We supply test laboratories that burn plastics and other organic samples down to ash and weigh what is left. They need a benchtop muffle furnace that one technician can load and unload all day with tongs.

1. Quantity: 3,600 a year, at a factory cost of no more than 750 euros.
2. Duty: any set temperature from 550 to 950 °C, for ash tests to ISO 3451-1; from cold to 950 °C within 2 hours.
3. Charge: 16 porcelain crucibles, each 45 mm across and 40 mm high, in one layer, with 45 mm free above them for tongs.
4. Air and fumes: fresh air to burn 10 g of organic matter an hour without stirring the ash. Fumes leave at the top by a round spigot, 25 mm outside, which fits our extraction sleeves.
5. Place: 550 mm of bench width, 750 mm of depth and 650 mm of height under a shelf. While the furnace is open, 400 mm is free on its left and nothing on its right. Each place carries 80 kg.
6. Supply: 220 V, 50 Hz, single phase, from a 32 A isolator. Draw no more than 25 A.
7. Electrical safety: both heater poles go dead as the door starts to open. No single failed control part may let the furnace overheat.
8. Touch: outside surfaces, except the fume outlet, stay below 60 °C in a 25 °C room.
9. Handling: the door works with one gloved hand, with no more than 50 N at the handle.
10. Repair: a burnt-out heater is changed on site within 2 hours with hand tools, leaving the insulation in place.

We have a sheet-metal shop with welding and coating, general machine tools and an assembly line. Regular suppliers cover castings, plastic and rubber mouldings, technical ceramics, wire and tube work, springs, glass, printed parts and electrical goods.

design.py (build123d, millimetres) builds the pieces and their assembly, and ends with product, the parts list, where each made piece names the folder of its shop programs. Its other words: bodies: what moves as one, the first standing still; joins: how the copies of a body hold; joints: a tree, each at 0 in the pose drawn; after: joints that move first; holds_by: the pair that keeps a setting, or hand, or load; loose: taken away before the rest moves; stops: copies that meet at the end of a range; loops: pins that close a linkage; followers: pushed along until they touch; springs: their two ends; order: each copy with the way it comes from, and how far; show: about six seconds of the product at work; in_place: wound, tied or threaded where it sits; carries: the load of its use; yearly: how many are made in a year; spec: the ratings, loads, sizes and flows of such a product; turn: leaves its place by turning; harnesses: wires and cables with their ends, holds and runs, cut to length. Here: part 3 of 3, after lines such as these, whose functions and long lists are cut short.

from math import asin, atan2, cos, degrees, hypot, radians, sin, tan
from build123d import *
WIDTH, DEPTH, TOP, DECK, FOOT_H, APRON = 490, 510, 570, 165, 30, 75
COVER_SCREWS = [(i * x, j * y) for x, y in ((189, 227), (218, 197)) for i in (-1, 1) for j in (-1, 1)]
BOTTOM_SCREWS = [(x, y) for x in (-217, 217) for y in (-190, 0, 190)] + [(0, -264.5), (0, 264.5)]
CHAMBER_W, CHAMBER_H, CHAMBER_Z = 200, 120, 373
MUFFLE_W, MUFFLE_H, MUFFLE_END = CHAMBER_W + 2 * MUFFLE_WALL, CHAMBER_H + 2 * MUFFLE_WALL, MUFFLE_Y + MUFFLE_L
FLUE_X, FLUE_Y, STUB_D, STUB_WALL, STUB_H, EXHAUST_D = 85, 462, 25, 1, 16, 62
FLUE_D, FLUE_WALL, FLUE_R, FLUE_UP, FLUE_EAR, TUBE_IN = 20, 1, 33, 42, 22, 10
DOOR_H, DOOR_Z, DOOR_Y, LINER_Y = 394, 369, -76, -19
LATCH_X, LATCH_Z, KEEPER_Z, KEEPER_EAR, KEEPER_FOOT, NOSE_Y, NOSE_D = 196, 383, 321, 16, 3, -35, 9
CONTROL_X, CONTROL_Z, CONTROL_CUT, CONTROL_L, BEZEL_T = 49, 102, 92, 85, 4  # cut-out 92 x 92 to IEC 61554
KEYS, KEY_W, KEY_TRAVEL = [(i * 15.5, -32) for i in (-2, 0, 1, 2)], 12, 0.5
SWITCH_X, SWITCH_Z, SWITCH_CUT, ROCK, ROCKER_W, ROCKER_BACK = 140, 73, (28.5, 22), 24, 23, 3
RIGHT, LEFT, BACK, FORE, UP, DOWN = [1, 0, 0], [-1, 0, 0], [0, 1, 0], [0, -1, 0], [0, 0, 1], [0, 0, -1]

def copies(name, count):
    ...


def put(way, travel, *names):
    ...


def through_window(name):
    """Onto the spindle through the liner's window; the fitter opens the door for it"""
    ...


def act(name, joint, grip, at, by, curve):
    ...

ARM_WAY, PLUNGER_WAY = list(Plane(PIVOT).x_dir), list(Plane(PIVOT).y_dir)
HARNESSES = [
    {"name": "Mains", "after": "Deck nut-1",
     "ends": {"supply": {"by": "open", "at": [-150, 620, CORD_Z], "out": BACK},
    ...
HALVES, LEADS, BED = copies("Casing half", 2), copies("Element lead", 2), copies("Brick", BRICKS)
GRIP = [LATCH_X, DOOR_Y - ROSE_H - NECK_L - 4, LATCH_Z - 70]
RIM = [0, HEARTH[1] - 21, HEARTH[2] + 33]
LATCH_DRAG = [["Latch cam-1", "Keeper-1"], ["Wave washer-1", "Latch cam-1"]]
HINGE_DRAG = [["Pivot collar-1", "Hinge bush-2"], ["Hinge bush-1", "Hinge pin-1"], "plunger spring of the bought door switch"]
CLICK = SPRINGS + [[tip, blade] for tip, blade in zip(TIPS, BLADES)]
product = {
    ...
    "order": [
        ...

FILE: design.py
        {"put": ["Pivot rod-1"], "path": [[0, 0, -45], [50, 20, 0], [0, 0, -160]]}, put([-c for c in ARM_WAY], 40, "Cross pin-1"),
        {"group": "handle", "steps": [{"put": ["Spindle-1"]}, put(FORE, 40, "Handle-1")]},  # the handle is cast on
        through_window("Wave washer-1"),
        {**through_window("Latch cam-1"), "turn": {"at": [LATCH_X, DOOR_Y, LATCH_Z], "axis": BACK, "angle": 15}},
        put(FORE, 80, "@handle"), through_window("Cam washer-1"), through_window("Cam nut-1"),
        put(DOWN, 40, "Bottom plate-1"), put(DOWN, 40, "Bonding washer-3"), put(DOWN, 40, *copies("Bottom screw", len(BOTTOM_SCREWS))),
        put(BACK, 40, "Rear cover-1"), put(BACK, 40, "Bonding washer-4"), put(BACK, 40, *copies("Rear screw", 4)),
        put(UP, 30, "Top cover-1"), put(UP, 30, "Bonding washer-5"), put(UP, 30, *copies("Top screw", len(COVER_SCREWS))),
        {"group": "exhaust", "steps": [{"put": ["Exhaust flange-1"]}, put(UP, 20, "Exhaust stub-1")]},
        put(UP, 30, "@exhaust"), put(UP, 30, *copies("Exhaust screw", 3)),
    ],
    "harnesses": HARNESSES,
    "carries": [{"on": ["Muffle-1"], "newtons": 50}],
    "spec": {
        "volts": 220, "watts": 4000, "range_c": [20, 1000], "wetted": ["Crucible-1"],
        "hot": {"Heating element-1": 1100, **dict.fromkeys(LEADS, 500)},
        "flows": [{"of": "flue gas", "bar": 0, "in": [FLUE_X, MUFFLE_END - 12, CHAMBER_Z + FLUE_UP], "out": [FLUE_X, FLUE_Y, TOP + STUB_H], "bore": 18},
                  {"of": "air", "bar": 0, "in": [-FLUE_X, DEPTH, CHAMBER_Z - FLUE_UP], "out": [-FLUE_X, MUFFLE_END - 12, CHAMBER_Z - FLUE_UP], "bore": 11}],
        "loads": [{"joint": "latch", "newton_metres": 3}],
        "acts": [
            act("unlatch", "latch", "Handle-1", GRIP, LATCH_DRAG, [[0, 900], [10, 850], [16, 200], [90, 200]]),
            act("swing open", "door", "Handle-1", GRIP, HINGE_DRAG, [[0, 0.1], [4, 0.3], [105, 0.3]]),
            act("load crucible", "crucible", "Crucible-1", RIM, [["Crucible-1", "Muffle-1"]], [[300, 0.2], [0, 0.2]]),
            act("swing shut", "door", "Handle-1", GRIP, HINGE_DRAG, [[105, 0.3], [4, 0.3], [0, 0.5]]),
            act("turn handle down", "latch", "Handle-1", GRIP, LATCH_DRAG, [[90, 200], [16, 200], [12, 1300], [0, 900]]),
            act("switch on", "power", "Rocker-1", [SWITCH_X + 8, -APRON - 7, SWITCH_Z], CLICK,
                [[0, 7.2], [6, 3.8], [12, 0.6], [18, -2.5], [23.5, -5.6], [ROCK, 0]]),
            act("key press", "key 1", "Controller key-1", [CONTROL_X + KEYS[0][0], -APRON - BEZEL_T, CONTROL_Z + KEYS[0][1]], ["snap dome"],
                [[0, 0], [0.3, 3], [0.4, 1.5], [KEY_TRAVEL, 3]]),
            act("unload crucible", "crucible", "Crucible-1", RIM, [["Crucible-1", "Muffle-1"]], [[0, 0.2], [300, 0.2]]),
        ],
    },
    "show": [
        {"move": {"latch": 90}, "seconds": 0.6}, {"move": {"door": 105}, "seconds": 1.2},
        {"move": {"crucible": 240}, "seconds": 0.8}, {"move": {"crucible": 0}, "seconds": 0.8},
        {"move": {"door": 0}, "seconds": 1.2}, {"move": {"latch": 0}, "seconds": 0.6},
        {"move": {"power": ROCK}, "seconds": 0.3}, {"light": True, "seconds": 1},
    ],
}
